Our conveyor and mixer builders keep asking for a right-angle gearbox that goes onto the machine's own shaft and takes a standard flange motor. I'd like us to make one: oil-filled, closed, about 3,000 a year, middle of the market on price. It should turn the machine at 35 to 45 rpm and give 750 Nm continuously from a 4 kW four-pole motor (about 1,440 rpm). Expect two shifts a day, indoors, with dust and splashes. Belts run steadily, but mixers give moderate shocks.

It has to fit what's already out there. The motor is IEC 100/112 B5: 250 mm flange, 180 mm register, four M12 on 215 mm, shaft 28 x 60 mm with an 8 mm key. The driven shaft is 40 mm with a 12 mm key. Frames want the output axis 112 mm from the foot face, with M12 bolts on 160 x 120 mm; a few have one row 20 mm nearer the motor. Customers stand it on its feet, hang it from above, or bolt it by the end with the motor up. Others hold it by a flange or torque arm on either side: 130 mm f7 spigot, 3.5 mm high, four M12 on 165 mm. When it stands on its feet the frame often runs on under the motor, so nothing may hang below the foot face. Keep it under 210 mm wide around the driven shaft, under 520 mm from the end foot face to the motor flange, and under 55 kg dry. Output seals must be changeable without opening the box.

We have the usual gearbox maker's shop: turning, five-axis milling, hobbing, broaching, hardening, round grinding, sheet work and painting, plus outside foundries, forges, moulders, extruders and stampers. Hobbers are our only special gear-cutting machines, and we can't grind or lap teeth.

---

**What the motor and the frame decide**

750 Nm at 40 rpm is 3.14 kW, so a 4 kW motor leaves room for no more than 21% loss. A single-start worm at about 36:1 is the cheapest right-angle drive, but its efficiency usually lies in the low seventies, so at 40 rpm it gives about 26.5 Nm × 36 × 0.72 = 690 Nm. At 35 rpm it would reach about 785 Nm, with little in hand for shocks. I need rolling teeth: a helical pair for part of the reduction and a bevel pair to turn the corner.

The 4 kW motor gives 26.5 Nm. Through 36:1 at an estimated 90% that is 26.5 × 36 × 0.9 = 859 Nm. The motor will push that whenever the machine asks for it, so I size everything for 850 Nm rather than 750.

The motor flange has a radius of 125 mm and the output axis stands only 112 mm above the feet. With both axes at one height the flange would hang 13 mm below the foot face. I raise the input axis by 17.5 mm, which leaves 4.5 mm under the flange.

**Two gear pairs in a low box**

The helical pair comes first, where torque is small: 13 and 61 teeth, module 1.5, 15° helix, ratio 4.69, centres 57.5 mm. The bevel pair has 6 and 46 teeth, ratio 7.67. Together they give 35.97:1, or 40.0 rpm.

If the bevel axes crossed, a 6-tooth pinion against a ring of 68 mm mean radius would have a mean radius of 68 × 6/46 = 8.9 mm. That is very thin for 850 Nm at the ring. Passing the pinion 37 mm below the output axis makes the pair a hypoid, and the pinion's mean radius grows to 14.1 mm. The price is sliding along the teeth, which costs efficiency and calls for a polyglycol oil. The offset also suits the helical stage: 37 + 17.5 = 54.5 mm of height, with 18.2 mm sideways, makes up the 57.5 mm centres.

The ring's teeth carry 850 Nm / 68 mm = 12.5 kN. The pinion shaft carries 850/7.67/0.9 = 123 Nm, and the helical teeth 123 Nm / 47.4 mm = 2.6 kN.

The helical pair is 30 mm wide. At 25 mm, 850 Nm would load its flanks with up to 1,450 MPa, and moderate shocks, taken as a factor of 1.25, with 1,450 × √1.25 = 1,620 MPa against the 1,500 they bear. We can't grind them, so width has to help. The wheel's rim reaches back over the cage of the bearing behind it, which keeps the box as short as 25 mm teeth would.

**Holding the bevel pinion**

A bearing at each end of the pinion would be stiffer. Beyond the toe, though, the ring's recessed face lies 17.5 mm from the pinion's axis, so a bearing with its seat would have to stay under 35 mm across. I overhang the pinion instead, on two steep taper roller bearings, 35 x 80 x 32.75, with their cup backs facing each other so that the load lines spread. Thrust is estimated at 12 kN. Towards the wheel, it passes from the collar through the head bearing, a shim and a circlip into a support cast inside the housing. When the drive reverses, it goes through the lock nut, the wheel and the tail bearing to a second shim and circlip.

The neck behind the teeth is 28 mm, just under the 29.3 mm root at the heel, so the cutter can run out. Torsion there is 16 × 123,000/(π × 28³) = 29 MPa; bending is estimated at 155 MPa.

**The hollow output and its width**

The shaft has 65 mm journals round a 40 mm bore. Torsion is about 18 MPa with the keyways left out, so bearing and key sizes settle the diameter. Each side stacks up outwards from 53 mm off the middle: a 23 mm taper bearing, shim, circlip and 10 mm seal, ending at 91 mm. The seal is outermost and comes out without opening the box.

The ring gear sits on a 66 mm seat with 0.04 mm interference and a 20 x 12 key. If the key took everything, 850 Nm / 33 mm = 25.8 kN on about 4.5 x 33 mm would give some 175 MPa.

**Input unit**

The input shaft runs in its own adapter, so the motor end can be built and removed as a unit. The rear ball bearing, 6208, locates it; the front one, 6306, floats by 0.3 mm each way. Both are sealed and greased for life, because with the motor up they stand above the oil. The space between the front one and the input seal is packed with grease, or the seal's lip would run dry. Their centres are 74.5 mm apart and the helical pinion overhangs the front one by 35 mm. That spread is what the length limit is spent on. The pinion is a separate piece pressed into the shaft, so only it needs gear steel. Its flanks are eased by up to 0.042 mm towards the shank, because the overhang lets it tilt under load.

**Materials and making, at 3,000 a year**

Housing, cover and adapter are grey iron sand castings, machined and painted. Housing walls are 6.5 mm. A split housing would be easier to fill but would put a joint through bearing seats. I keep it in one piece, with output and pinion seats bored in the same casting, and a covered opening at the input end. The 160 mm ring gear goes in there aslant, past the pinion support.

All four gears are carburised 20MnCr5. The helical ones are hobbed. We have no bevel generator, so the ring's teeth are milled and the pinion's cut on five axes, which is slow. The pinion is crowned by 0.04 mm at toe and heel, and all flanks are polished after hardening. Shafts and output spacer are turned from C45; the seal tracks are induction hardened. The cover gasket is 0.5 mm oil-proof paper, die cut.

Bearings, circlips, shims, keys, seals, O-ring, lock nut, dowels, screws, plugs and breather are bought.

**Three ways up**

Four M16 plugs and a breather are placed so that each standing position has a vent, a level and a drain. Plug heads on the side wall stop 1 mm short of the side face, so a flange clears them. A cast shelf and rib keep thrown oil off the breather in the upright position.

With the motor up, the breather changes places with the plug in the cover, where the spot face is wide enough for its hexagon. The level plug stays the same, but the box takes more oil to reach it. The plug's lower edge is then 6 mm above the pinion's bearings, and the helical teeth dip in by 9.5 mm.

**Order of assembly**

1. Press the head bearing on the bevel pinion and pass both into the support; add shims, circlips and the tail bearing.
2. Bring in the ring gear and swing it into mesh. Press the keyed hollow shaft through it, then add spacer, bearings, shims and circlips.
3. Fit the preload shim, key, helical wheel and lock nut. Check backlash and contact, then press in the output seals.
4. Fit dowels, gasket and cover.
5. Build the adapter with its shaft, packing grease between front bearing and input seal. Twist it into mesh and screw it on. Fit the plugs, leak test and fill with about 2.6 litres.

**Check against the brief**

- Speed: met, 40.0 rpm in the 35 to 45 asked for.
- 750 Nm continuous: sized for 850 Nm; to be tested, as is the 90% efficiency. Flank pressure and root stress of the bevel teeth, and fatigue at the pinion's neck, must still be worked out, shocks included. So must the oil temperature: at 90% some 350 W turns to heat (3,140 / 0.9 - 3,140). Helical flank pressure at 850 Nm is estimated at 1,450 × √(25/30) = 1,320 MPa against 1,500, if the load spreads as evenly as on 25 mm teeth.
- Moderate shocks: missed until the load spread is worked out. With a factor of 1.25 on 850 Nm the helical flanks reach 1,620 × √(25/30) = 1,480 MPa, and at 750 Nm 1,480 × √(750/850) = 1,390 MPa, but only if the load spreads as evenly as on 25 mm teeth. The same tilt or quench distortion harms wide teeth more. Before release for mixers, the contact under load must be worked out and the easing set to suit. The model doesn't have that easing yet, only one scaled up from 25 mm teeth.
- Motor, driven shaft, foot and side interfaces: met, with a 180 G7 register, 40 G7 bore, 14 mm foot holes on 160 x 120 mm and 130 f7 spigots. The extra row of holes is on the bottom and top feet.
- Nothing below the feet: met, 2 mm clear under the cover (112 - 110) and 4.5 mm under the motor flange. Hung from the top feet, the motor flange passes the foot plane by 30.5 mm, so that frame must stop short of it.
- Width: met, 189.5 mm over the breather, limit 210. A torque arm must leave the breather free.
- Length: met, 468.5 mm, limit 520.
- Mass: met, 47 kg dry, limit 55.
- Three positions: met. Standing on the bottom feet or hung from the top ones, the plugs stay as built. With the motor up, breather and cover plug change places, and the input bearings above the oil run in their own grease. No shelf guards the breather there, so whether thrown oil gets out is to be tested.
- Output seals from outside: met, with the gearbox off its shaft.
- Dust, splashes and oil tightness: to be tested.
- Price: not costed. Five-axis tooth cutting is the item to watch: its time per pair must be worked out, for the price and for the machines that 3,000 a year need.

Two more weak spots. Basic bearing life at unbroken 850 Nm is estimated at only 4,300 hours on the input and 5,400 on the pinion shaft, and two shifts a day make some 4,000 hours a year. At 750 Nm it is still only about 6,300 and 8,200. Both shafts need stronger bearings: in front on the input a roller bearing of the same 30 x 72 x 19 mm, with a seal to hold its grease, and on the pinion larger ones in a larger support. Quench distortion also stays in the teeth, since polishing smooths flanks without correcting them; it must be measured on trial batches and allowed for in the cutting. The gears can be driven backwards, so an inclined belt needs a brake motor that holds at least 850 / 35.97 = 24 Nm. The motor is the machine builder's, so the manual and the order form must say this.

design.py (build123d, millimetres) builds the pieces and their assembly, and ends with product, the parts list, where each made piece names the folder of its shop programs. Its other words: bodies: what moves as one, the first standing still; joins: how the copies of a body hold; joints: a tree, each at 0 in the pose drawn; couples: gears, screws, belts and cables; order: each copy with the way it comes from, and how far; show: about six seconds of the product at work; stands: false if it is held, hung or bolted down; mounted: what a wall, door or bench holds; yearly: how many are made in a year; spec: the ratings, loads, sizes and flows of such a product; turn: leaves its place by turning; lead: screwed in along its way; fills: oil, gas, sand, potting or vacuum in a vessel, not drawn; tolerances: datums, sizes and fits that matter, by piece. Part 1 of 2:

FILE: design.py
"""Right-angle helical bevel gearbox: 850 Nm, ratio 36, keyed hollow output, IEC 100/112 B5 input."""
from math import acos, asin, atan, atan2, cos, degrees, hypot, pi, radians, sin, sqrt, tan

from build123d import *

# The housing lies about the output axis as it stands. Every other piece is built along its own z:
# for the input side that is the distance from the output axis, with x up and y toward the near side.

# Housing
AXIS_H, HALF_W = 112, 77.5  # output axis to the three foot faces; half the width, the far side like the near one
BODY_H, BODY_END, JOINT = 108, 141, 188  # walls between the pads; end of the box; cover face
WALL, STOCK, DRAFT, PAD_DRAFT = 6.5, 2.5, 1, 2
PAD_IN, PAD_OUT, PAD_CORNER = 60, 120, 100
FOOT_D, FOOT_X, FOOT_Y, FOOT_T = 14, (-80, 80, 100), 60, 13
POCKET_IN, POCKET_LOW, POCKET_END, POCKET_BEVEL, POCKET_SLOPE = 51, 56, 129, 20, 10
POCKET_FLOORS = (-41.5, 45)  # the far pockets take a ring spanner for M12 and let the ring gear pass
NECK_TOP, NECK_SIDE, NECK_R = 58, 77, 30
FACE_Y, SPIGOT_Y, SPIGOT_D = 87.5, 91, 129.94  # side faces: spigot 130 f7, four M12 on 165
FACE_PCD, LOBE_D, FACE_TAP, FACE_TAP_DEPTH = 165, 200, 12, 19
RIB_START, RIB_W, RIB_H = 65, 11, 2
RIBS = ((41.5, 149), (24.5, 177), (-10, 177), (-27, 137))  # height, end
OUT_BORE, OUT_BOSS_D, OUT_BOSS_Y, OUT_CLIP = 100, 122, 60, 77
PIN_BORE, PIN_BOSS_D, PIN_BOSS = 80, 95, (86, 152)
PIN_WALL_D = 100  # the far lower bolt pocket stays outside this circle round the pinion's bearings
SEAL_LEAD, BEARING_LEAD = 0.5, 1  # lead-ins of the bores
COVER_SCREWS = [(u, s * v) for u, v in ((99, 49), (25, 67), (-76, 65), (-98, 42)) for s in (-1, 1)]  # M8, one pair sunk under the adapter
DOWELS = ((99, 28), (-99, -22))
DOWEL_PLAY, DOWEL_POSITION = 0.03, 0.03  # of the cover's holes
SCREW_BOSS_R, COVER_TAP_DEPTH, DOWEL_D, DOWEL_DEPTH, DOWEL_FIT = 9, 19, 8, 12, 0.02
PLUG_D, PLUG_PITCH, PLUG_FACE, PLUG_BOSS_D, PORT_DEPTH = 16, 1.5, 82, 24, 30  # the plugs' heads stay under a flange on the side face
# On its top or end feet the box breathes at the cover's port. Top feet: level at END_PORT, drain at TOP_PORT. End feet: level at LEVEL_AT, drain at END_PORT.
PORTS = LEVEL_AT, END_PORT, TOP_PORT, VENT_AT = (172, 2), (-90, -43.5), (36, 92), (148, 62)  # on the far wall
HOOD_Y, HOOD_GAP, HOOD_T = 50, 12, 5  # a shelf and a rib keep thrown oil from the breather

# Cover and adapter
GASKET_T, GASKET_HOLE = 0.5, 8.5
COVER_IN, COVER_STEP, COVER_OUT = JOINT + GASKET_T, 199.5, 226
COVER_W, COVER_H = 78.5, 110
BLOCK_LOW, BLOCK_TOP, BLOCK_BEVEL = -62, 90, (22, 13)
DRAIN_AT, SPOT_FACE, COVER_FLOOR = (-93, 0), COVER_STEP - 2, 212.5
INPUT_UP = 17.5  # input axis above the output axis
NOSE_D, SPIGOT_FIT_D, NOSE_END, ORING_AT, ORING_GROOVE = 90, 89.96, 192, 219, (85.2, 4)
ADAPTER_SQUARE, ADAPTER_TAP_DEPTH = 104, 22  # four M10
PLATE_OUT, NECK_D, BELL_FRONT, BELL_D, STEP_AT, STEP_D = 237, 96, 289, 172, 333, 200
FLANGE_BACK, MOTOR_FACE = 341.5, 356.5
FLANGE_D, MOTOR_PCD, REGISTER_D, REGISTER_DEPTH, MOTOR_TAP_DEPTH = 250, 215, 180.03, 4.5, 15  # IEC 100/112 B5: register 180 G7, four M12
FRONT_BORE, REAR_BORE, BELL_FLOOR = 72, 80, 308
LIP_D, FLOAT = 65, 0.3  # the front bearing floats between a lip and a circlip

# Helical stage
MODULE, HELIX, SHIFT, BACKLASH = 1.5, 15, 0.4, 0.12
Z_HELICAL, Z_WHEEL = 13, 61
HELICAL_FROM, MESH_FROM, MESH_TO, HUB_FROM = 154, 154.5, 184.5, 159  # the wheel's rim reaches back over the cage of the tail bearing
LEAD_RELIEF = 0.042  # the overhung pinion tilts under load, so both its flanks are eased toward the shank
NUT_AT, RECESS_D, PULLER_PCD, PULLER_TAP = 181, 74, 56, 8  # the wheel is recessed for its nut, and tapped for a puller
CENTRES = MODULE * (Z_HELICAL + Z_WHEEL) / 2 / cos(radians(HELIX))

# Spiral bevel stage with offset axes (hypoid)
Z_BEVEL, Z_RING, OFFSET = 6, 46, 37
RING_R, RING_DROP, RING_FACE = 68, 14, 24  # the mean point's radius and distance from the pinion's axis; tooth length
RING_CONE = radians(79)
RING_ADDENDUM, BEVEL_ADDENDUM, ROOT_CLEARANCE, ROOT_R = 1.2, 3.8, 0.7, 1.25
CUTTER_R, GAP_W, FLANKS = 44.45, 5.4, {-1: 14, 1: 28}  # 3.5 inch tooth arc; pressure angles, convex and concave
TOE, HEEL, CROWN = 43, 73, 0.04  # the pinion's flanks are eased toward both ends
PINION_Y = sqrt(CENTRES**2 - (OFFSET + INPUT_UP) ** 2)
MEAN_ANGLE = asin(OFFSET / (RING_R + RING_DROP / tan(RING_CONE)))
BEVEL_CONE = asin(cos(RING_CONE) * cos(MEAN_ANGLE))
BEVEL_R = RING_DROP * cos(BEVEL_CONE) / sin(RING_CONE)
SKEW = asin(sin(MEAN_ANGLE) / cos(BEVEL_CONE))
SPIRAL = atan((cos(SKEW) - RING_R * Z_BEVEL / Z_RING / BEVEL_R) / sin(SKEW))

# Shafts
SHAFT_D, BORE_D, BORE_KEY = 65, 40, (12, 3.3)  # keyed hub 40, DIN 6885 keyway: width, depth
HUB_BORE, RELIEF_D, RELIEF_Y = 40.02, 40.5, 38  # 40 G7, relieved where the ring gear squeezes it
SEAT_D, COLLAR_D, RING_HUB_D, RING_HUB, RING_KEYWAY_R = 66, 76, 98, (-44, -10), 0.6
SPACER_BORE, SPACER_D, SPACER_RECESS = 65.2, 88, (79, 12)  # recessed over the key's nose, which finds the ring gear's keyway before the fit grips
RING_KEY, WHEEL_KEY, SHANK_KEY = (20, 12, 56, 7.5, 4.9), (8, 7, 18, 4, 3.3), (5, 5, 25, 3, 2.3)  # DIN 6885: width, height, length, depth in shaft and hub
OUT_CONE = 53
SHIM_T = 1
RING_FIT, WHEEL_FIT, SHANK_FIT, BEARING_FIT = 0.04, 0.03, 0.022, 0.015  # interferences
FRONT_FIT = 0.005  # the pinion's shank swells this journal by another 0.012
PINION_NECK_D, PINION_COLLAR, HEAD_CONE, JOURNAL_D, WHEEL_BORE, PINION_END = 28, 78, 81, 35, 30, 190
PINION_NECK_R, DRAW_TAP = 2, (10, 18)  # a stud in the pinion's end draws the tail cone and the wheel on
WHEEL_SEAT_TO, NUT_D, NUT_PITCH = 178, 30, 1.5
INPUT_NOSE, SHANK_D, SHANK_END, SHANK_FLOOR, SHANK_KEY_AT = 186, 17, 220, 223, 205.5
FRONT_D, FRONT_AT, REAR_D, REAR_AT, TRACK_D, SEAL_AT = 30, 195, 40, 270, 38, 261
SOCKET_D, SOCKET_FLOOR, INPUT_END = 48, 290, 351.5
MOTOR_D, MOTOR_BORE, MOTOR_KEY = 28, 28.05, (8, 3.3)  # IEC 100/112 shaft, 28 x 60, in an E7 bore
KEYWAY_RUN_OUT, SHANK_RUN_OUT = (36, SOCKET_FLOOR + 1, 7), (22.5, SHANK_FLOOR - 4, 3)  # diameter, start, width

# Bought parts
BEARING_32013 = (65, 100, 23, 23, 17.5, 17, 15.5, 25)  # bore, outside, widths in all, of cone and cup; angles of cup and rollers; rollers
BEARING_32307B = (35, 80, 32.75, 31, 25, 20, 16.8, 14)  # steep, for the pinion's thrust of 12 kN
BEARING_6306, BEARING_6208 = (30, 72, 19), (40, 80, 18)
DIN472 = {72: (2.5, 75, 2.65, 6.4, 7.8), 80: (2.5, 83.5, 2.65, 7, 8.5), 100: (3, 103.5, 3.15, 8.4, 9.2)}  # thickness, groove, its width, ring, lug
DIN471 = {30: (1.5, 28.6, 1.6, 3.5, 5), 40: (1.75, 37.5, 1.85, 4.4, 6)}
COPPER_T, DRILL_PAST, TAP_DRILL = 1.5, 4, {8: 6.8, 10: 8.5, 12: 10.2}
HEAD_CUP, TAIL_CUP, OUT_CUP = HEAD_CONE + BEARING_32307B[2], HUB_FROM - SHIM_T - BEARING_32307B[2], OUT_CLIP - SHIM_T
PIN_CLIPS = (HEAD_CUP + SHIM_T, TAIL_CUP - SHIM_T - DIN472[PIN_BORE][0])
PIN_GROOVES = (PIN_CLIPS[0] + DIN472[PIN_BORE][0] - DIN472[PIN_BORE][2], PIN_CLIPS[1])
OUT_GROOVE = OUT_CLIP + DIN472[OUT_BORE][0] - DIN472[OUT_BORE][2]
FRONT_GROOVE, REAR_GROOVE = FRONT_AT - DIN471[FRONT_D][2], REAR_AT - DIN471[REAR_D][2]
FRONT_TO, REAR_TO = FRONT_AT + BEARING_6306[2], REAR_AT + BEARING_6208[2]
ADAPTER_GROOVES = ((REAR_BORE, REAR_TO), (FRONT_BORE, FRONT_TO + FLOAT))
SEAT_FROM, SEAT_TO = (PINION_Y + z for z in RING_HUB)
RING_KEY_AT, WHEEL_KEY_AT = (SEAT_FROM + SEAT_TO) / 2, (HUB_FROM + WHEEL_SEAT_TO) / 2
ADAPTER_SCREWS = [(INPUT_UP + u * ADAPTER_SQUARE / 2, v * ADAPTER_SQUARE / 2) for u, v in ((1, 1), (-1, 1), (-1, -1), (1, -1))]

ALONG = Plane((0, 0, 0), x_dir=(0, 0, 1), z_dir=(1, 0, 0))
ACROSS = Plane((0, 0, 0), x_dir=(0, 0, 1), z_dir=(0, 1, 0))
BASE = (Align.CENTER, Align.CENTER, Align.MIN)


def turned(profile):
    """A solid of revolution about z from (radius, z) corners; a third number rounds that corner."""
    with BuildPart() as part:
        with BuildSketch(Plane.XZ) as half:
            Polygon(*[p[:2] for p in profile], align=None)
            for r, z, radius in (p for p in profile if len(p) == 3):
                fillet(half.vertices().sort_by_distance((r, z, 0))[0], radius)
        revolve(axis=Axis.Z)
    return part.part


def sleeve(bore, outside, start, length):
    return turned([(bore / 2, start), (outside / 2, start), (outside / 2, start + length), (bore / 2, start + length)])


def clip_groove(d, start):
    """The corners of a DIN 471 groove in a shaft's profile."""
    _, floor, width, *_ = DIN471[round(d)]
    return [(d / 2, start), (floor / 2, start), (floor / 2, start + width), (d / 2, start + width)]


def make_key(key, edge=0):
    with BuildPart() as part:
        with BuildSketch():
            SlotOverall(key[2], key[0])
        extrude(amount=key[1])
        if edge:
            chamfer(part.faces().filter_by(Plane.XY).edges(), edge)
    return part.part


def keyseat(key, d, at):
    """The place of a key on a shaft of diameter d."""
    return Pos(d / 2 - key[3], 0, at) * Rot(0, 90, 0)


def keyway(width, depth, d, start, end, corner=0):
    with BuildPart() as way:
        with Locations((0, 0, start)):
            Box(d / 2 + depth, width, end - start, align=(Align.MIN, Align.CENTER, Align.MIN))
        if corner:
            fillet(way.edges().filter_by(Axis.Z).group_by(Axis.X)[-1], corner)
    return way.part


def drafted(corners, draft):
    """A block across the housing's width: the (x, z) corners hold at its sides, and it swells to the parting."""
    with BuildPart() as block:
        with BuildSketch(Plane.XZ):
            Polygon(*corners, align=None)
            offset(amount=HALF_W * tan(radians(draft)), kind=Kind.INTERSECTION)
        extrude(amount=HALF_W, both=True, taper=draft)
    return block.part


def neck_section(inset=0):
    top = BODY_H + HALF_W * tan(radians(DRAFT))
    with BuildSketch() as section:
        Polygon((top, 0), (top - NECK_TOP * tan(radians(DRAFT)), NECK_TOP), (NECK_SIDE, HALF_W), (-BODY_H, HALF_W), (-top, 0), align=None)
        fillet(section.vertices().sort_by_distance((-BODY_H, HALF_W, 0))[0], NECK_R)
        mirror(about=Plane.XZ)
        if inset:
            offset(amount=-inset, kind=Kind.INTERSECTION)
            fillet([v for v in section.vertices() if v.X > 0 and abs(v.Y) > 1], 6)
    return section.sketch


def mouth_section():
    """The input opening, between the bosses of the cover's screws and dowels."""
    with BuildSketch() as mouth:
        add(neck_section(WALL))
        with Locations(*COVER_SCREWS, *DOWELS):
            Circle(SCREW_BOSS_R, mode=Mode.SUBTRACT)
    return mouth.sketch


def bolt_pockets(wall=0):
    """The eight pockets behind the foot holes, or with a wall the iron round them."""
    seat = AXIS_H - FOOT_T
    with BuildPart() as pockets:
        for floor in POCKET_FLOORS:
            side = floor / abs(floor)
            for way, end, end_slope in ((-1, seat, 1), (1, POCKET_END, POCKET_SLOPE)):
                for y, k in ((side * HALF_W, 0), (floor - side * wall, 1)):
                    x0, x1, z0, z1 = POCKET_IN + k * POCKET_SLOPE - wall, end - k * end_slope + wall, POCKET_LOW + k * POCKET_SLOPE - wall, seat - k + wall
                    bevel = POCKET_BEVEL - 4 * k + 0.6 * wall
                    with BuildSketch(Plane.XZ.offset(-y)) as outline:
                        Polygon(*[(way * x, z) for x, z in ((x0, z1), (x0, z0 + bevel), (x0 + bevel, z0), (x1, z0), (x1, z1))][::way], align=None)
                        fillet(outline.vertices(), 3)  # round corners for the sand
                loft()
        fillet(pockets.edges().filter_by_position(Axis.Y, POCKET_FLOORS[0] - 1, POCKET_FLOORS[1] + 1), 2)
        mirror(about=Plane.XY)
        if not wall:
            with Locations(ALONG * Pos(-OFFSET, -PINION_Y)):
                Cylinder(PIN_WALL_D / 2, BODY_END, align=BASE, mode=Mode.SUBTRACT)
    return pockets.part


def housing_outside():
    """The outside as cast, with stock on pads and faces."""
    top, corner = AXIS_H + STOCK, PAD_CORNER - STOCK
    with BuildSketch() as lobes:
        Rectangle(LOBE_D + 2, 60)
        with Locations((-5, 0)):
            Rectangle(50, LOBE_D + 2)
        Circle(LOBE_D / 2, mode=Mode.INTERSECT)
        Circle(FACE_PCD / 2)
        fillet([v for v in lobes.vertices() if abs(v.Y) > 1], 7)
    with BuildPart() as body:
        add(drafted([(-BODY_H, -PAD_CORNER), (-PAD_CORNER, -BODY_H), (BODY_END, -BODY_H), (BODY_END, BODY_H), (-PAD_CORNER, BODY_H), (-BODY_H, PAD_CORNER)], DRAFT))
        with BuildSketch(ALONG.offset(PAD_OUT)):
            add(neck_section())
        extrude(amount=JOINT + STOCK - PAD_OUT)
        for pad in ([(-PAD_IN, PAD_IN), (-PAD_IN, top), (-corner, top), (-top, corner), (-top, PAD_IN)], [(PAD_IN, PAD_IN), (PAD_OUT, PAD_IN), (PAD_OUT, top), (PAD_IN, top)]):
            with Locations(Rot(0, 0, 0), Rot(180, 0, 0)):
                add(drafted(pad, PAD_DRAFT))
        for side in (Plane.XZ, Plane.XZ.rotated((180, 0, 0))):
            with BuildSketch(side.offset(FACE_Y + STOCK)):
                add(lobes)
            extrude(amount=HALF_W - FACE_Y - STOCK, taper=-2)
            wall = body.faces().filter_by(Plane.XZ).sort_by_distance(side.from_local_coords((BODY_END, 0, HALF_W)))[0]
            fillet(wall.inner_wires()[0].edges(), 3)
            with Locations(side.offset(FACE_Y)):
                Cone(SPIGOT_D / 2 + STOCK, SPIGOT_D / 2 + STOCK - 0.5, SPIGOT_Y + STOCK - FACE_Y, align=BASE)
        for way in (1, -1):
            with BuildSketch(Plane.XZ.offset(way * HALF_W)):
                for z, end in RIBS:
                    with Locations((RIB_START, z)):
                        Rectangle(end - RIB_START, RIB_W, align=(Align.MIN, Align.CENTER))
            extrude(amount=way * RIB_H, taper=62)
        with BuildSketch(Plane.XZ.offset(-HALF_W)):  # plug bosses
            with Locations(*PORTS):
                Circle(PLUG_BOSS_D / 2)
        extrude(amount=HALF_W - PLUG_FACE - STOCK, taper=5)
        add(bolt_pockets(), mode=Mode.SUBTRACT)
    return body.part


def housing_room():
    """The oil room and the cored bores"""
    with BuildPart() as room:
        with BuildSketch(ALONG.offset(WALL - BODY_H)):
            add(neck_section(WALL))
        extrude(amount=JOINT + STOCK + BODY_H - WALL)
        fillet(room.faces().sort_by(Axis.X)[0].edges(), 4)
        add(bolt_pockets(WALL), mode=Mode.SUBTRACT)
        for way in (1, -1):
            with BuildSketch(Plane.XZ.offset(way * OUT_BOSS_Y)):
                Circle(OUT_BOSS_D / 2)
            extrude(amount=way * 20, mode=Mode.SUBTRACT)
            with BuildSketch(Plane.XZ.offset(way * (OUT_BOSS_Y - 3))):  # iron round the M12 holes
                with PolarLocations(FACE_PCD / 2 + 8, 4):
                    SlotOverall(42, 26)
            extrude(amount=way * 20, mode=Mode.SUBTRACT)
        with BuildSketch(ALONG.offset(PIN_BOSS[0])):  # the bevel pinion's support, on webs to floor and far wall
            with Locations((-OFFSET, -PINION_Y)):
                Circle(PIN_BOSS_D / 2)
                Rectangle(BODY_H, 12, align=(Align.MAX, Align.CENTER))
                Rectangle(50, HALF_W, align=(Align.CENTER, Align.MAX))
        extrude(amount=PIN_BOSS[1] - PIN_BOSS[0], mode=Mode.SUBTRACT)
        with BuildSketch(ALONG.offset(POCKET_END - POCKET_SLOPE)):
            with Locations(*COVER_SCREWS, *DOWELS):
                Circle(SCREW_BOSS_R)
        extrude(amount=JOINT, mode=Mode.SUBTRACT)
        with BuildSketch(Plane.XZ.offset(-HOOD_Y)):  # the breather's hood
            for reach, mode in ((HOOD_GAP + HOOD_T, Mode.ADD), (HOOD_GAP, Mode.SUBTRACT)):
                with Locations((VENT_AT[0] + reach, VENT_AT[1] - reach)):
                    Rectangle(reach + PLUG_D / 2, BODY_H, align=(Align.MAX, Align.MIN), mode=mode)
        extrude(amount=HOOD_Y - HALF_W, mode=Mode.SUBTRACT)
        with Locations(ALONG * Pos(-OFFSET, -PINION_Y)):
            add(sleeve(0, PIN_BORE - 2 * STOCK, PIN_BOSS[0], PIN_BOSS[1] - PIN_BOSS[0]))
        with Locations(ACROSS):
            Cylinder(OUT_BORE / 2 - STOCK, 2 * (SPIGOT_Y + STOCK))
    return room.part


def make_housing():
    with BuildPart() as housing:
        add(housing_outside())
        add(housing_room(), mode=Mode.SUBTRACT)
        with Locations((-AXIS_H, 0, 0)):  # foot faces, spigot ends and cover face
            Box(AXIS_H + JOINT, 2 * SPIGOT_Y, 2 * AXIS_H, align=(Align.MIN, Align.CENTER, Align.CENTER), mode=Mode.INTERSECT)
        with Locations(ACROSS, ACROSS.rotated((0, 0, 180))):
            add(sleeve(SPIGOT_D, LOBE_D + 10, FACE_Y, 10), mode=Mode.SUBTRACT)
            with Locations((0, 0, SPIGOT_Y)):
                CounterSinkHole(OUT_BORE / 2, OUT_BORE / 2 + SEAL_LEAD, SPIGOT_Y - OUT_CONE, 60)
            add(sleeve(0, DIN472[OUT_BORE][1], OUT_GROOVE, DIN472[OUT_BORE][2]), mode=Mode.SUBTRACT)
            with Locations((0, 0, FACE_Y)), PolarLocations(FACE_PCD / 2, 4):
                add(tapped(FACE_TAP, FACE_TAP_DEPTH), mode=Mode.SUBTRACT)
        with Locations(ALONG * Pos(-OFFSET, -PINION_Y)):
            with Locations((0, 0, PIN_BOSS[1])):
                CounterSinkHole(PIN_BORE / 2, PIN_BORE / 2 + BEARING_LEAD, PIN_BOSS[1] - HEAD_CONE, 60)
            for start in PIN_GROOVES:
                add(sleeve(0, DIN472[PIN_BORE][1], start, DIN472[PIN_BORE][2]), mode=Mode.SUBTRACT)
        feet = [Pos(x, y, z) for x in FOOT_X for y in (-FOOT_Y, FOOT_Y) for z in (-AXIS_H, AXIS_H)]
        with Locations(*feet, *[ALONG * Pos(z, y, -AXIS_H) for z in FOOT_X[:2] for y in (-FOOT_Y, FOOT_Y)]):
            Cylinder(FOOT_D / 2, 2 * (FOOT_T + 2), mode=Mode.SUBTRACT)
        with Locations(ALONG.offset(JOINT)):
            with Locations(*COVER_SCREWS):
                add(tapped(8, COVER_TAP_DEPTH), mode=Mode.SUBTRACT)
            with Locations(*DOWELS):
                Hole((DOWEL_D - DOWEL_FIT) / 2, DOWEL_DEPTH)
        with Locations(*[ACROSS * Pos(z, x, PLUG_FACE) for x, z in PORTS]):
            Hole(PLUG_D / 2, PORT_DEPTH)
            Cylinder(PLUG_BOSS_D / 2, STOCK, align=BASE, mode=Mode.SUBTRACT)
    return housing.part


def tapped(d, depth):
    """A blind tapped hole down from z = 0."""
    core, floor = TAP_DRILL[d], depth + DRILL_PAST
    return turned([(0, 0), (0, -floor - 0.18 * core), (core / 2, -floor), (core / 2, -depth), (d / 2, -depth), (d / 2, 0)])


def block_section(grow=0):
    """The bevelled square of the cover's raised block and of the adapter's plate."""
    low, top, w, (up, across) = BLOCK_LOW - grow, BLOCK_TOP + grow, COVER_W + grow, BLOCK_BEVEL
    half = [(top, w - across), (top - up, w), (low + up, w), (low, w - across)]
    return half + [(u, -v) for u, v in half[::-1]]


def cover_outside(stock=0):
    half = [(COVER_H, NECK_TOP + 1), (NECK_SIDE, COVER_W), (-NECK_SIDE - 3, COVER_W), (-COVER_H, NECK_TOP + 3)]
    with BuildPart() as cover:
        for outline, end in ((half + [(u, -v) for u, v in half[::-1]], COVER_STEP), (block_section(), COVER_OUT + stock)):
            with BuildSketch(Plane.XY.offset(COVER_IN - stock)):
                Polygon(*outline, align=None)
            extrude(amount=end - COVER_IN + stock, taper=DRAFT)
    return cover.part


def cover_room(stock=0):
    """The hollow between the screw bosses, the cored register and room for the lock nut"""
    with BuildPart() as room:
        with BuildSketch(Plane.XY.offset(COVER_IN - stock)) as hollow:
            with Locations(((BLOCK_TOP + BLOCK_LOW) / 2, 0)):
                Rectangle(BLOCK_TOP - BLOCK_LOW - 2 * WALL, ADAPTER_SQUARE - 22)
            with Locations((INPUT_UP, 0)):
                Rectangle(ADAPTER_SQUARE - 22, 2 * (HALF_W - WALL))
            with Locations(*COVER_SCREWS):
                Circle(13, mode=Mode.SUBTRACT)
            fillet(hollow.vertices(), 6)
        extrude(amount=COVER_FLOOR - COVER_IN + stock, taper=PAD_DRAFT)
        fillet(room.edges().group_by(Axis.Z)[-1], 3)
        with Locations((-OFFSET, -PINION_Y, COVER_IN - stock)):
            Cone(27 + stock / 2, 25, 4 + stock, align=BASE)
        with Locations((INPUT_UP, 0, COVER_FLOOR - 3)):
            Cone(NOSE_D / 2 - 2, NOSE_D / 2 - 2.5, COVER_OUT + stock - COVER_FLOOR + 3, align=BASE)
    return room.part


def make_input_cover():
    with BuildPart() as cover:
        add(cover_outside())
        add(cover_room(), mode=Mode.SUBTRACT)
        with Locations((INPUT_UP, 0, COVER_OUT)):
            CounterSinkHole(NOSE_D / 2, NOSE_D / 2 + 1, counter_sink_angle=60)
        with Locations((0, 0, COVER_OUT)), Locations(*ADAPTER_SCREWS):
            add(tapped(10, ADAPTER_TAP_DEPTH), mode=Mode.SUBTRACT)
        for places, d, face in ((COVER_SCREWS, 9, 16), ([DRAIN_AT], PLUG_D, 26)):  # spot-faced
            with Locations((0, 0, SPOT_FACE)), Locations(*places):
                Hole(d / 2)
                Cylinder(face / 2, COVER_OUT - SPOT_FACE, align=BASE, mode=Mode.SUBTRACT)
        with Locations((0, 0, COVER_IN)), Locations(*DOWELS):
            Hole((DOWEL_D + DOWEL_PLAY) / 2)
    return cover.part


def make_cover_gasket():
    with BuildPart() as gasket:
        with BuildSketch():
            add(neck_section())
            add(mouth_section(), mode=Mode.SUBTRACT)
            with Locations(*COVER_SCREWS, *DOWELS):
                Circle(GASKET_HOLE / 2, mode=Mode.SUBTRACT)
        extrude(amount=GASKET_T)
    return gasket.part


def adapter_outside(stock=0):
    neck, bell, step, rim, nose = NECK_D / 2, BELL_D / 2, STEP_D / 2, FLANGE_D / 2 + stock, SPIGOT_FIT_D / 2 + stock
    with BuildPart() as adapter:
        add(turned([(0, NOSE_END - stock), (nose - 1, NOSE_END - stock), (nose, NOSE_END + 2), (nose, PLATE_OUT), (neck, PLATE_OUT), (neck, BELL_FRONT + 11, 4), (bell - 20, BELL_FRONT + 11, 3),
                    (bell - 17, BELL_FRONT, 5), (bell, BELL_FRONT, 12), (bell + 1, STEP_AT, 6), (step, STEP_AT, 3), (step + 1, FLANGE_BACK, 3), (rim, FLANGE_BACK), (rim, MOTOR_FACE + stock - 0.5), (rim - 0.5, MOTOR_FACE + stock), (0, MOTOR_FACE + stock)]))
        with BuildSketch(Plane.XY.offset(COVER_OUT - stock)):
            with Locations((-INPUT_UP, 0)):
                Polygon(*block_section(0.5), align=None)
        extrude(amount=PLATE_OUT - COVER_OUT + stock)
        for plane, high in ((Plane.XZ, 81), (Plane.YZ, 57)):  # ribs on the neck
            with BuildPart() as rib:
                with BuildSketch(plane):
                    Polygon((-57, PLATE_OUT - 2), (57, PLATE_OUT - 2), (high, BELL_FRONT + 14), (-high, BELL_FRONT + 14), align=None)
                extrude(amount=3, both=True)
                fillet(rib.edges(), 1.5)
        for start, inner, outer, draft in ((311, bell - 5, 95, 5), (334, step - 3, rim + 2, 20)):  # lugs on bell and flange
            with BuildSketch(Plane.XY.offset(start)):
                with PolarLocations(inner, 4):
                    RectangleRounded(outer - inner, 16, 2, align=(Align.MIN, Align.CENTER))
            extrude(amount=FLANGE_BACK + 1 - start, taper=-draft)
        add(sleeve(2 * rim, 3 * rim, STEP_AT, MOTOR_FACE - STEP_AT), mode=Mode.SUBTRACT)
        with Locations((0, 0, FLANGE_BACK - 5)), PolarLocations(MOTOR_PCD / 2, 4, 45):
            add(turned([(0, 0), (8, 0, 2), (10.5, 6), (0, 6)]))
    return adapter.part


def adapter_room(stock=0):
    """The bearing seats, the hollow of the bell and the motor's register"""
    front, rear, bell, register = FRONT_BORE / 2 - stock, REAR_BORE / 2 - stock, BELL_D / 2 - 8, REGISTER_D / 2 - stock
    lip, floor = LIP_D / 2 - stock, MOTOR_FACE - REGISTER_DEPTH + stock
    return turned([(0, NOSE_END - stock), (lip, NOSE_END - stock), (lip, FRONT_AT - FLOAT + stock), (front, FRONT_AT - FLOAT + stock),
                   (front, REAR_AT - 3 * SEAL_LEAD + stock), (front + SEAL_LEAD, REAR_AT + stock), (rear, REAR_AT + stock), (rear, BELL_FLOOR - 2 * BEARING_LEAD),
                   (rear + BEARING_LEAD, BELL_FLOOR), (bell, BELL_FLOOR, 5), (bell + 2, floor), (register, floor), (register, MOTOR_FACE + stock), (0, MOTOR_FACE + stock)])


def make_motor_adapter():
    with BuildPart() as adapter:
        add(adapter_outside())
        add(adapter_room(), mode=Mode.SUBTRACT)
        for d, start in ADAPTER_GROOVES:
            add(sleeve(0, DIN472[d][1], start, DIN472[d][2]), mode=Mode.SUBTRACT)
        add(sleeve(ORING_GROOVE[0], NOSE_D, ORING_AT - ORING_GROOVE[1] / 2, ORING_GROOVE[1]), mode=Mode.SUBTRACT)
        with Locations((-INPUT_UP, 0, PLATE_OUT)), Locations(*ADAPTER_SCREWS):
            Hole(5.5, 12)
        with Locations((0, 0, MOTOR_FACE)), PolarLocations(MOTOR_PCD / 2, 4, 45):
            Hole(6, MOTOR_TAP_DEPTH)
            Hole(TAP_DRILL[12] / 2, MOTOR_TAP_DEPTH + 3)
    return adapter.part


def hollow_shaft_profile():
    r, seat, collar = (SHAFT_D + BEARING_FIT) / 2, (SEAT_D + RING_FIT) / 2, COLLAR_D / 2
    return [(r - 0.5, -SPIGOT_Y), (r, 1.5 - SPIGOT_Y), (r, SEAT_FROM), (seat, SEAT_FROM + 2), (seat, SEAT_TO),
            (collar, SEAT_TO), (collar, OUT_CONE), (r, OUT_CONE), (r, SPIGOT_Y - 1.5), (r - 0.5, SPIGOT_Y)]


def bore_profile(d, start, end, edge=0.5):
    """A chamfered bore, from its far end back."""
    return [(d / 2 + edge, end), (d / 2, end - edge), (d / 2, start + edge), (d / 2 + edge, start)]


def output_bore_profile():
    far_edge, far, near, near_edge = bore_profile(HUB_BORE, -SPIGOT_Y, SPIGOT_Y)
    return [far_edge, far, (far[0], RELIEF_Y + 5), (RELIEF_D / 2, RELIEF_Y), (RELIEF_D / 2, -RELIEF_Y), (near[0], -RELIEF_Y - 5), near, near_edge]


def make_hollow_shaft():
    with BuildPart() as shaft:
        add(turned(hollow_shaft_profile() + output_bore_profile()))
        add(keyway(*BORE_KEY, BORE_D, -SPIGOT_Y, SPIGOT_Y), mode=Mode.SUBTRACT)
        for d in (SEAT_D, COLLAR_D):
            add(Rot(0, 0, 180) * keyseat(RING_KEY, d, RING_KEY_AT) * make_key(RING_KEY), mode=Mode.SUBTRACT)
    return shaft.part


def spacer_profiles():
    """The outside from the bearing end, and the inside back to it."""
    recess, floor = SPACER_RECESS[0] / 2, SEAT_FROM - SPACER_RECESS[1]
    return ([(COLLAR_D / 2, -OUT_CONE), (COLLAR_D / 2, 4 - OUT_CONE), (SPACER_D / 2, 10 - OUT_CONE), (SPACER_D / 2, SEAT_FROM)],
            [(recess, SEAT_FROM), (recess, floor), *bore_profile(SPACER_BORE, -OUT_CONE, floor)])


def make_output_spacer():
    outside, inside = spacer_profiles()
    return turned(outside + inside)


def ring_point(along, above):
    """(radius, z) of a point along and above the ring gear's pitch cone, from the mean point."""
    return RING_R + along * sin(RING_CONE) + above * cos(RING_CONE), -RING_DROP - along * cos(RING_CONE) + above * sin(RING_CONE)


def ring_profile():
    """The hub is short and the rim bevelled at the back, to pass the pinion's support on the way in."""
    hub, heel, toe = RING_HUB_D / 2, ring_point(RING_FACE / 2, RING_ADDENDUM), ring_point(-RING_FACE / 2, RING_ADDENDUM)
    return [(hub - 1, RING_HUB[0]), (hub, RING_HUB[0] + 1), (hub, -32), (hub + 2, -30), (heel[0] - 10, -30), (heel[0], -27), heel, toe,
            (toe[0] - 2, -17.5, 3), (hub - 1, -17.5, 3), (hub - 2.5, RING_HUB[1])]


def cutter_plane():
    """The plane of a tooth gap's arc: it touches the ring's pitch cone at the mean point, its origin is the arc's centre."""
    out, round_ = Vector(-sin(MEAN_ANGLE), cos(MEAN_ANGLE)), Vector(cos(MEAN_ANGLE), sin(MEAN_ANGLE))
    along = out * sin(RING_CONE) - Vector(0, 0, cos(RING_CONE))
    spoke = round_ * cos(SPIRAL) + along * sin(SPIRAL)
    return Plane(out * RING_R - Vector(0, 0, RING_DROP) - spoke * CUTTER_R, x_dir=spoke, z_dir=round_.cross(along))


def flank_radius(side, height):
    return CUTTER_R + side * (GAP_W / 2 + height * tan(radians(FLANKS[side])))


def make_ring_gear():
    floor, top = -BEVEL_ADDENDUM - ROOT_CLEARANCE, RING_ADDENDUM + 0.5
    with BuildPart() as gap:
        with BuildSketch(Plane.XZ.rotated((0, 0, -22))) as section:
            Polygon(*[(flank_radius(side, h), h) for side, h in ((-1, floor), (1, floor), (1, top), (-1, top))], align=None)
            fillet(section.vertices().group_by(Axis.Y)[0], ROOT_R)
        revolve(axis=Axis.Z, revolution_arc=44)
    with BuildPart() as ring:
        add(turned(ring_profile() + bore_profile(SEAT_D, *RING_HUB)))
        with Locations(*[Rot(0, 0, 360 * k / Z_RING) * cutter_plane().location for k in range(Z_RING)]):
            add(gap, mode=Mode.SUBTRACT)
        add(keyway(RING_KEY[0], RING_KEY[4], SEAT_D, *RING_HUB, RING_KEYWAY_R), mode=Mode.SUBTRACT)
    return ring.part


def bevel_radius(z):
    return BEVEL_R + (z - RING_R * cos(MEAN_ANGLE)) * tan(BEVEL_CONE)


def bevel_flank(r, z, side, centre, axis):
    """The angle of the pinion's flank on the circle (r, z): the nearest that the ring's flank comes as the two roll."""
    reached, play = [], BACKLASH / 2 + CROWN * ((2 * z - TOE - HEEL) / (HEEL - TOE)) ** 2
    for a in map(radians, range(30, 150)):
        x, y, height = r * cos(a) - OFFSET, z, -r * sin(a)
        radius, turn = hypot(x, y), pi / 2 + MEAN_ANGLE
        if (radius - RING_R) * cos(RING_CONE) + (height + RING_DROP) * sin(RING_CONE) < RING_ADDENDUM + 0.3:
            for _ in range(6):  # turn the ring until its flank passes through this point
                d = (radius * cos(turn) - centre[0], radius * sin(turn) - centre[1], height - centre[2])
                above = sum(p * q for p, q in zip(d, axis))
                turn += (sqrt(hypot(*d) ** 2 - above**2) - flank_radius(side, above) + side * play) / radius
            reached.append(a - (atan2(y, x) - turn) * Z_RING / Z_BEVEL)
    return max(reached) + 2 * pi / Z_BEVEL if side > 0 else min(reached)


def bevel_gap(z):
    """The section of one gap between the pinion's teeth."""
    plane, low = cutter_plane(), bevel_radius(z) - RING_ADDENDUM
    radii = [low + (RING_ADDENDUM + BEVEL_ADDENDUM + 0.5) * (k / 7) ** 1.3 for k in range(8)]
    left, right = ([(r, bevel_flank(r, z, side, tuple(plane.origin), tuple(plane.z_dir))) for r in radii] for side in (-1, 1))
    middle, half = (right[0][1] + left[0][1]) / 2, (right[0][1] - left[0][1]) / 2
    root = [(low - ROOT_CLEARANCE * depth, middle + half * k) for k, depth in ((-0.6, 0.6), (0, 1), (0.6, 0.6))]
    points = [(r * cos(a), r * sin(a)) for r, a in left[::-1] + root + right]
    with BuildSketch(Plane.XY.offset(z)) as section:
        with BuildLine():
            add(Edge.make_spline(points, parameters=list(range(len(points)))))
            ThreePointArc(points[-1], ((radii[-1] + 1) * cos(middle), (radii[-1] + 1) * sin(middle)), points[0])
        make_face()
    return section.sketch


def bevel_pinion_profile():
    r, seat, neck = (JOURNAL_D + BEARING_FIT) / 2, (WHEEL_BORE + WHEEL_FIT) / 2, PINION_NECK_D / 2
    return [(bevel_radius(TOE) + BEVEL_ADDENDUM, TOE), (bevel_radius(HEEL) + BEVEL_ADDENDUM, HEEL), (neck, HEEL, PINION_NECK_R), (neck, PINION_COLLAR, PINION_NECK_R),
            (r + 4.5, PINION_COLLAR), (r + 4.5, HEAD_CONE), (r, HEAD_CONE), (r, HUB_FROM - 0.5), (r - 0.25, HUB_FROM), (seat, HUB_FROM),
            (seat, WHEEL_SEAT_TO), (NUT_D / 2, WHEEL_SEAT_TO + 0.5), (NUT_D / 2, PINION_END - 1), (NUT_D / 2 - 1, PINION_END)]


def make_bevel_pinion():
    with BuildPart() as gap:
        loft([bevel_gap(z) for z in range(TOE - 1, HEEL + 2, 2)])
    with BuildPart() as pinion:
        add(turned([(0, TOE), *bevel_pinion_profile(), (0, PINION_END)]))
        for k in range(Z_BEVEL):
            add(gap, rotation=(0, 0, 360 * k / Z_BEVEL), mode=Mode.SUBTRACT)
        add(keyseat(WHEEL_KEY, WHEEL_BORE, WHEEL_KEY_AT) * make_key(WHEEL_KEY), mode=Mode.SUBTRACT)
        add(Pos(Z=PINION_END) * tapped(*DRAW_TAP), mode=Mode.SUBTRACT)
    return pinion.part


def pitch_radius(teeth):
    return MODULE * teeth / 2 / cos(radians(HELIX))


def helical_twist(teeth, hand, length):
    return hand * degrees(tan(radians(HELIX)) / pitch_radius(teeth)) * length


def helical_section(teeth, shift, hand, z, relief=0):
    """Involute teeth of 20 degrees; a tooth lies on x where the mesh begins."""
    pitch, pressure = pitch_radius(teeth), atan(tan(radians(20)) / cos(radians(HELIX)))
    base, root, tip = pitch * cos(pressure), pitch + MODULE * (shift - 1.25), pitch + MODULE * (shift + 1)
    half = (pi / 2 + 2 * shift * tan(radians(20))) / teeth - BACKLASH / 4 / pitch + tan(pressure) - pressure - relief / base

    def point(r, side, tooth):
        roll = acos(min(base / r, 1))
        a = 2 * pi * tooth / teeth + side * (half - tan(roll) + roll) + radians(helical_twist(teeth, hand, z - MESH_FROM))
        return r * cos(a), r * sin(a)

    radii = [root + (tip - root) * k / 5 for k in range(6)]  # the hob rounds the roots
    with BuildSketch(Plane.XY.offset(z)) as section:
        with BuildLine():
            for k in range(teeth):
                for side in (-1, 1):
                    Spline(*[point(r, side, k) for r in radii])
                RadiusArc(point(tip, -1, k), point(tip, 1, k), -tip)
                RadiusArc(point(root, 1, k), point(root, -1, k + 1), -root)
        make_face()
    return section.sketch.face()


def make_helical_wheel():
    section, width = helical_section(Z_WHEEL, -SHIFT, -1, MESH_FROM), MESH_TO - MESH_FROM
    with BuildPart() as wheel:
        add(Solid.extrude_linear_with_rotation(section, (0, 0, MESH_FROM), (0, 0, width), helical_twist(Z_WHEEL, -1, width)))
        add(turned([(0, MESH_FROM), (0, MESH_TO), (RECESS_D / 2 + 2, MESH_TO), (RECESS_D / 2, NUT_AT), *bore_profile(WHEEL_BORE, HUB_FROM, NUT_AT),
                    (RECESS_D / 2 + 2, HUB_FROM), (RECESS_D / 2 + 2, MESH_FROM)]), mode=Mode.SUBTRACT)
        add(keyway(WHEEL_KEY[0], WHEEL_KEY[4], WHEEL_BORE, HUB_FROM, NUT_AT), mode=Mode.SUBTRACT)
        with Locations((0, 0, NUT_AT)), PolarLocations(PULLER_PCD / 2, 2, 90):
            Hole(PULLER_TAP / 2)
    return wheel.part


def shank_profile():
    """The long lead lets the key enter its keyway before the fit grips."""
    r = (SHANK_D + SHANK_FIT) / 2
    return [(r, INPUT_NOSE), (r, SHANK_END - 6), (r - 0.5, SHANK_END)]


def lead_relief(z):
    return LEAD_RELIEF * ((z - HELICAL_FROM) / (INPUT_NOSE - HELICAL_FROM)) ** 2


def make_helical_pinion():
    with BuildPart() as pinion:
        loft([helical_section(Z_HELICAL, SHIFT, 1, z, lead_relief(z)) for z in range(HELICAL_FROM, INPUT_NOSE + 1, 4)])
        add(turned([(0, INPUT_NOSE), *shank_profile(), (0, SHANK_END)]))
        add(keyseat(SHANK_KEY, SHANK_D, SHANK_KEY_AT) * make_key(SHANK_KEY), mode=Mode.SUBTRACT)
    return pinion.part


def input_shaft_profile():
    front, track, rear, socket = (FRONT_D + FRONT_FIT) / 2, TRACK_D / 2, (REAR_D + BEARING_FIT) / 2, SOCKET_D / 2
    return [(front - 0.5, INPUT_NOSE), (front, INPUT_NOSE + 1), *clip_groove(2 * front, FRONT_GROOVE), (front, FRONT_TO), (track - 1.5, FRONT_TO), (track, FRONT_TO + 4),
            (track, SEAL_AT + 1), (rear, SEAL_AT + 3), *clip_groove(2 * rear, REAR_GROOVE), (rear, REAR_TO), (socket, REAR_TO), (socket, INPUT_END - 1), (socket - 1, INPUT_END)]


def make_input_shaft():
    motor, shank = MOTOR_BORE / 2, SHANK_D / 2
    with BuildPart() as shaft:
        add(turned([*input_shaft_profile(), (motor + 0.5, INPUT_END), (motor, INPUT_END - 0.5), (motor, SOCKET_FLOOR), (0, SOCKET_FLOOR),
                    (0, SHANK_FLOOR), (shank, SHANK_FLOOR), (shank, INPUT_NOSE + 0.5), (shank + 0.5, INPUT_NOSE)]))
        add([sleeve(0, *KEYWAY_RUN_OUT), sleeve(0, *SHANK_RUN_OUT)], mode=Mode.SUBTRACT)
        add(keyway(*MOTOR_KEY, MOTOR_D, KEYWAY_RUN_OUT[1], INPUT_END), mode=Mode.SUBTRACT)
        add(keyway(SHANK_KEY[0], SHANK_KEY[4], SHANK_D, INPUT_NOSE, SHANK_RUN_OUT[1]), mode=Mode.SUBTRACT)
    return shaft.part


def make_taper_bearing(bore, outside, width, cone_w, cup_w, angle, lean, rollers):
    """Cup and cone; the cup's back lies on z = 0."""
    mean, middle, half = (bore + outside) / 4, width - 0.53 * cone_w, radians(angle - lean)
    apex, reach, length = middle - mean / tan(radians(lean)), mean / sin(radians(lean)), 0.68 * cone_w
    outer, inner, roller = tan(radians(angle)), tan(radians(lean) - half), 2 * reach * tan(half)
    low, high = middle - length / 2, middle + length / 2
    r_low, r_high = (low - apex) * inner + 0.05, (high - apex) * inner + 0.05
    cup = turned([(0.04 - apex * outer, 0), (outside / 2, 0, 1.5), (outside / 2, cup_w), (0.04 + (cup_w - apex) * outer, cup_w)])
    with BuildPart() as cone:
        add(turned([(bore / 2, width - cone_w), (r_low + 1, width - cone_w), (r_low + 1, low), (r_low, low), (r_high, high), (r_high + roller / 3, high), (r_high + roller / 3, width), (bore / 2, width, 1.5)]))
        with Locations(*[Rot(0, 0, 360 * k / rollers) * Pos(0, 0, apex) * Rot(0, lean, 0) * Pos(0, 0, reach) for k in range(rollers)]):
            Cone((reach - length / 2) * tan(half), (reach + length / 2) * tan(half), length)
    return cup, cone.part


def make_ball_bearing(bore, outside, width):
    split = bore + 0.32 * (outside - bore)
    return sleeve(split + 0.4, outside, 0, width), sleeve(bore, split, 0, width)


def make_seal(shaft, outside, w):
    """DIN 3760 lip seal: the air side lies on z = 0."""
    r, rim = shaft / 2, outside / 2
    lip = [(0.3, 0.28), (0.25, 0.42), (0.3, 0.56), (0.41, 0.62), (0.41, 0.72), (0.3, 0.95), (0.23, 0.95), (0, 0.72), (0.2, 0.28), (0, 0.18), (0.04, 0)]
    return turned([(rim - 0.2, 0), (rim, 0.5), (rim, w - 1), (rim - 0.7, w), (rim - 2.8, w), (rim - 2.8, 0.28 * w), *[(r + a * w, b * w) for a, b in lip]])


def make_bore_circlip(d):
    thick, groove, _, ring, lug = DIN472[d]
    with BuildPart() as clip:
        with BuildSketch():
            Circle(groove / 2)
            with Locations((0, -0.2 * ring)):
                Circle(groove / 2 - 0.8 * ring, mode=Mode.SUBTRACT)
            with PolarLocations(groove / 2 - 0.6 * lug, 2, -102, 48):
                Circle(0.4 * lug)
                Circle(1.5, mode=Mode.SUBTRACT)
            Rectangle(d / 8, d, align=(Align.CENTER, Align.MAX), mode=Mode.SUBTRACT)
        extrude(amount=thick)
    return clip.part


def make_shaft_circlip(d):
    thick, groove, _, ring, lug = DIN471[d]
    with BuildPart() as clip:
        with BuildSketch():
            with Locations((0, 0.2 * ring)):
                Circle(groove / 2 + 0.8 * ring)
            with PolarLocations(groove / 2 + 0.55 * lug, 2, -104, 56):
                Circle(0.45 * lug)
                Circle(0.2 * lug, mode=Mode.SUBTRACT)
            Circle(groove / 2, mode=Mode.SUBTRACT)
            Rectangle(d / 7, d, align=(Align.CENTER, Align.MAX), mode=Mode.SUBTRACT)
        extrude(amount=thick)
    return clip.part


def make_lock_nut():
    """Four slots for a hook spanner, and the socket of the radial locking screw."""
    with BuildPart() as nut:
        add(turned([(NUT_D / 2, 0), (19, 0), (22.5, 1.5), (22.5, 9), (NUT_D / 2, 9)]))
        with PolarLocations(22.5, 4, 45):
            Box(4, 5, 9, align=BASE, mode=Mode.SUBTRACT)
        with BuildSketch(Plane.YZ * Pos(0, 5, 20.5)):
            RegularPolygon(1.25, 6, major_radius=False)
        extrude(amount=2, mode=Mode.SUBTRACT)
    return nut.part


def make_socket_screw(d, length, head_d, head_h, key, socket):
    with BuildPart() as screw:
        add(turned([(0, -length), (d / 2 - 0.6, -length), (d / 2, 0.6 - length), (d / 2, 0), (head_d / 2, 0), (head_d / 2, head_h, 0.7), (0, head_h)]))
        with BuildSketch(Plane.XY.offset(head_h)):
            RegularPolygon(key / 2, 6, major_radius=False)
        extrude(amount=-socket, mode=Mode.SUBTRACT)
    return screw.part


def make_hex_screw(d, length, flats, head_h):
    with BuildPart() as screw:
        with BuildSketch():
            RegularPolygon(flats / 2, 6, major_radius=False)
        extrude(amount=head_h)
        add(turned([(0, -length), (d / 2 - 0.6, -length), (d / 2, 0.6 - length), (d / 2, 0), (0, 0)]))
    return screw.part


def make_breather():
    with BuildPart() as breather:
        add(make_hex_screw(PLUG_D, 12, 22, 6))
        add(turned([(0, 6), (6, 6), (6, 10), (9, 10), (9, 15, 2), (0, 15)]))
        add(sleeve(0, 6, -12, 21), mode=Mode.SUBTRACT)
        with Locations(Plane.YZ * Pos(0, 7.5)):
            Hole(1)
    return breather.part

if __name__ == "__main__":
    centre = Pos(0, 0, AXIS_H)
    case, out = centre * ALONG.location, centre * ACROSS.location
    inp, mid = case * Pos(INPUT_UP, 0), case * Pos(-OFFSET, -PINION_Y)
    line = degrees(atan2(PINION_Y, OFFSET + INPUT_UP))
    rotor = inp * Rot(0, 0, line + line * Z_WHEEL / Z_HELICAL)  # the helical pinion stands in mesh
    sides = (out * Rot(180, 0, 0), out)
    *plugs, vent = case * Pos(*DRAIN_AT, SPOT_FACE), *[out * Pos(z, x, PLUG_FACE) for x, z in PORTS]
    tapers = (mid * Pos(Z=HEAD_CUP) * Rot(180, 0, 0), mid * Pos(Z=TAIL_CUP))
    out_cup, out_cone = make_taper_bearing(*BEARING_32013)
    pin_cup, pin_cone = make_taper_bearing(*BEARING_32307B)
    front_outer, front_inner = make_ball_bearing(*BEARING_6306)
    rear_outer, rear_inner = make_ball_bearing(*BEARING_6208)
    assembly = Compound(children=[
        centre * make_housing(),  # Housing-1
        case * Pos(Z=JOINT) * make_cover_gasket(),  # Cover gasket-1
        case * make_input_cover(),  # Input cover-1
        inp * make_motor_adapter(),  # Motor adapter-1
        out * make_hollow_shaft(),  # Hollow shaft-1
        out * Pos(Z=PINION_Y) * Rot(0, 0, 180) * make_ring_gear(),  # Ring gear-1
        out * make_output_spacer(),  # Output spacer-1
        mid * make_bevel_pinion(),  # Bevel pinion-1
        mid * make_helical_wheel(),  # Helical wheel-1
        rotor * make_helical_pinion(),  # Helical pinion-1
        rotor * make_input_shaft(),  # Input shaft-1
        out * Rot(0, 0, 180) * keyseat(RING_KEY, SEAT_D, RING_KEY_AT) * make_key(RING_KEY, 0.6),  # Ring gear key-1
        mid * keyseat(WHEEL_KEY, WHEEL_BORE, WHEEL_KEY_AT) * make_key(WHEEL_KEY, 0.3),  # Wheel key-1
        rotor * keyseat(SHANK_KEY, SHANK_D, SHANK_KEY_AT) * make_key(SHANK_KEY, 0.3),  # Shank key-1
        *[s * Pos(Z=OUT_CUP) * Rot(180, 0, 0) * out_cup for s in sides],  # Output bearing cup
        *[s * Pos(Z=OUT_CUP) * Rot(180, 0, 0) * out_cone for s in sides],  # Output bearing cone
        *[s * Pos(Z=OUT_CUP) * sleeve(90, OUT_BORE, 0, SHIM_T) for s in sides],  # Output shim
        *[s * Pos(Z=OUT_CLIP) * make_bore_circlip(OUT_BORE) for s in sides],  # Bore circlip 100
        *[s * Pos(Z=SPIGOT_Y) * Rot(180, 0, 0) * make_seal(SHAFT_D, OUT_BORE, 10) for s in sides],  # Output seal
        *[place * pin_cup for place in tapers],  # Pinion bearing cup
        *[place * pin_cone for place in tapers],  # Pinion bearing cone
        *[mid * Pos(Z=z) * sleeve(63.06, PIN_BORE, 0, SHIM_T) for z in (HEAD_CUP, TAIL_CUP - SHIM_T)],  # Depth shim
        *[mid * Pos(Z=z) * make_bore_circlip(PIN_BORE) for z in PIN_CLIPS],  # Bore circlip 80
        mid * Pos(Z=HUB_FROM - SHIM_T) * sleeve(35.06, 45, 0, SHIM_T),  # Preload shim-1
        mid * Pos(Z=NUT_AT) * make_lock_nut(),  # Lock nut-1
        rotor * Pos(Z=FRONT_AT - DIN471[FRONT_D][0]) * make_shaft_circlip(FRONT_D),  # Shaft circlip 30-1
        inp * Pos(Z=FRONT_AT) * front_outer,  # Front bearing outer ring-1
        inp * Pos(Z=FRONT_AT) * front_inner,  # Front bearing inner ring-1
        inp * Pos(Z=REAR_AT) * rear_outer,  # Rear bearing outer ring-1
        inp * Pos(Z=REAR_AT) * rear_inner,  # Rear bearing inner ring-1
        rotor * Pos(Z=REAR_AT - DIN471[REAR_D][0]) * make_shaft_circlip(REAR_D),  # Shaft circlip 40-1
        inp * Pos(Z=FRONT_TO + FLOAT) * make_bore_circlip(FRONT_BORE),  # Bore circlip 72-1
        inp * Pos(Z=REAR_TO) * make_bore_circlip(REAR_BORE),  # Bore circlip 80-3
        inp * Pos(Z=SEAL_AT) * Rot(180, 0, 0) * make_seal(TRACK_D, FRONT_BORE, 10),  # Input seal-1
        inp * Pos(Z=ORING_AT) * Torus(44, 1.5),  # Adapter O-ring-1
        *[case * Pos(*p, JOINT - DOWEL_DEPTH) * sleeve(0, DOWEL_D, 0, 20) for p in DOWELS],  # Dowel
        *[case * Pos(*p, SPOT_FACE) * make_socket_screw(8, 25, 13, 8, 6, 4.4) for p in COVER_SCREWS],  # Cover screw
        *[case * Pos(*p, PLATE_OUT) * make_hex_screw(10, 30, 16, 6.4) for p in ADAPTER_SCREWS],  # Adapter screw
        *[place * sleeve(PLUG_D + 0.2, 20, 0, COPPER_T) for place in (*plugs, vent)],  # Sealing ring
        *[place * Pos(Z=COPPER_T) * make_socket_screw(PLUG_D, 12, 21, 3, 8, 7.5) for place in plugs],  # Oil plug
        vent * Pos(Z=COPPER_T) * make_breather(),  # Breather-1
    ])


def made(name, material, finish):
    return {name: {"folder": name.lower().replace(" ", "_"), "material": material, "finish": finish}}


def bought(name, material, finish, grams, **more):
    return {"bought": name, "material": material, "finish": finish, "grams": grams, **more}


def put(way, travel, *copies):
    return {"put": list(copies), "from": way, "travel": travel}


def copies(name, count):
    return [f"{name}-{k + 1}" for k in range(count)]


GREY, GEAR_STEEL = "#8b8c8e paint", "case-hardening steel 20MnCr5"
RACE, CLIP = ("bearing steel 100Cr6", "ground steel"), ("spring steel", "blackened spring steel")
PLUG_THREAD = [{"male": True, "d": PLUG_D, "pitch": PLUG_PITCH, "from": [0, 0, 0], "to": [0, 0, -12]}]
NUT_THREAD = [{"male": False, "d": NUT_D, "pitch": NUT_PITCH, "from": [0, 0, 0], "to": [0, 0, 9]}]
MOTOR, END, NEAR, FAR = [1, 0, 0], [-1, 0, 0], [0, -1, 0], [0, 1, 0]
KEY_TURN = atan2(PINION_Y, OFFSET + INPUT_UP) * (1 + Z_WHEEL / Z_HELICAL)
RATIO = Z_WHEEL / Z_HELICAL * Z_RING / Z_BEVEL

product = {
    "name": "Right-angle helical bevel gearbox",
    "yearly": 3000,
    "pieces": {
        # the iron is EN-GJL-250
        **made("Housing", "cast iron", GREY), **made("Input cover", "cast iron", GREY), **made("Motor adapter", "cast iron", GREY),
        **made("Cover gasket", "card", "grey card"),  # oil-proof gasket paper
        **made("Hollow shaft", "steel C45", "ground steel"), **made("Input shaft", "steel C45", "ground steel"), **made("Output spacer", "steel C45", "steel"),
        **made("Ring gear", GEAR_STEEL, "steel"), **made("Bevel pinion", GEAR_STEEL, "steel"),
        **made("Helical wheel", GEAR_STEEL, "steel"), **made("Helical pinion", GEAR_STEEL, "steel"),
        "Ring gear key": bought("parallel key DIN6885 A 20 x 12 x 56, steel C45", "steel C45", "bright steel", 97),
        "Wheel key": bought("parallel key DIN6885 A 8 x 7 x 18, steel C45", "steel C45", "bright steel", 7),
        "Shank key": bought("parallel key DIN6885 A 5 x 5 x 25, steel C45", "steel C45", "bright steel", 4.7),
        "Output bearing cup": bought("taper roller bearing 32013, 65 x 100 x 23", *RACE, 210),
        "Output bearing cone": bought("taper roller bearing 32013, 65 x 100 x 23", *RACE, 420),
        "Pinion bearing cup": bought("taper roller bearing 32307 B, 35 x 80 x 32.75", *RACE, 310),
        "Pinion bearing cone": bought("taper roller bearing 32307 B, 35 x 80 x 32.75", *RACE, 490),
        "Front bearing outer ring": bought("ball bearing 6306-2RS, 30 x 72 x 19, greased for life", *RACE, 235),
        "Front bearing inner ring": bought("ball bearing 6306-2RS, 30 x 72 x 19, greased for life", *RACE, 115),
        "Rear bearing outer ring": bought("ball bearing 6208-2RS, 40 x 80 x 18, greased for life", *RACE, 250),
        "Rear bearing inner ring": bought("ball bearing 6208-2RS, 40 x 80 x 18, greased for life", *RACE, 130),
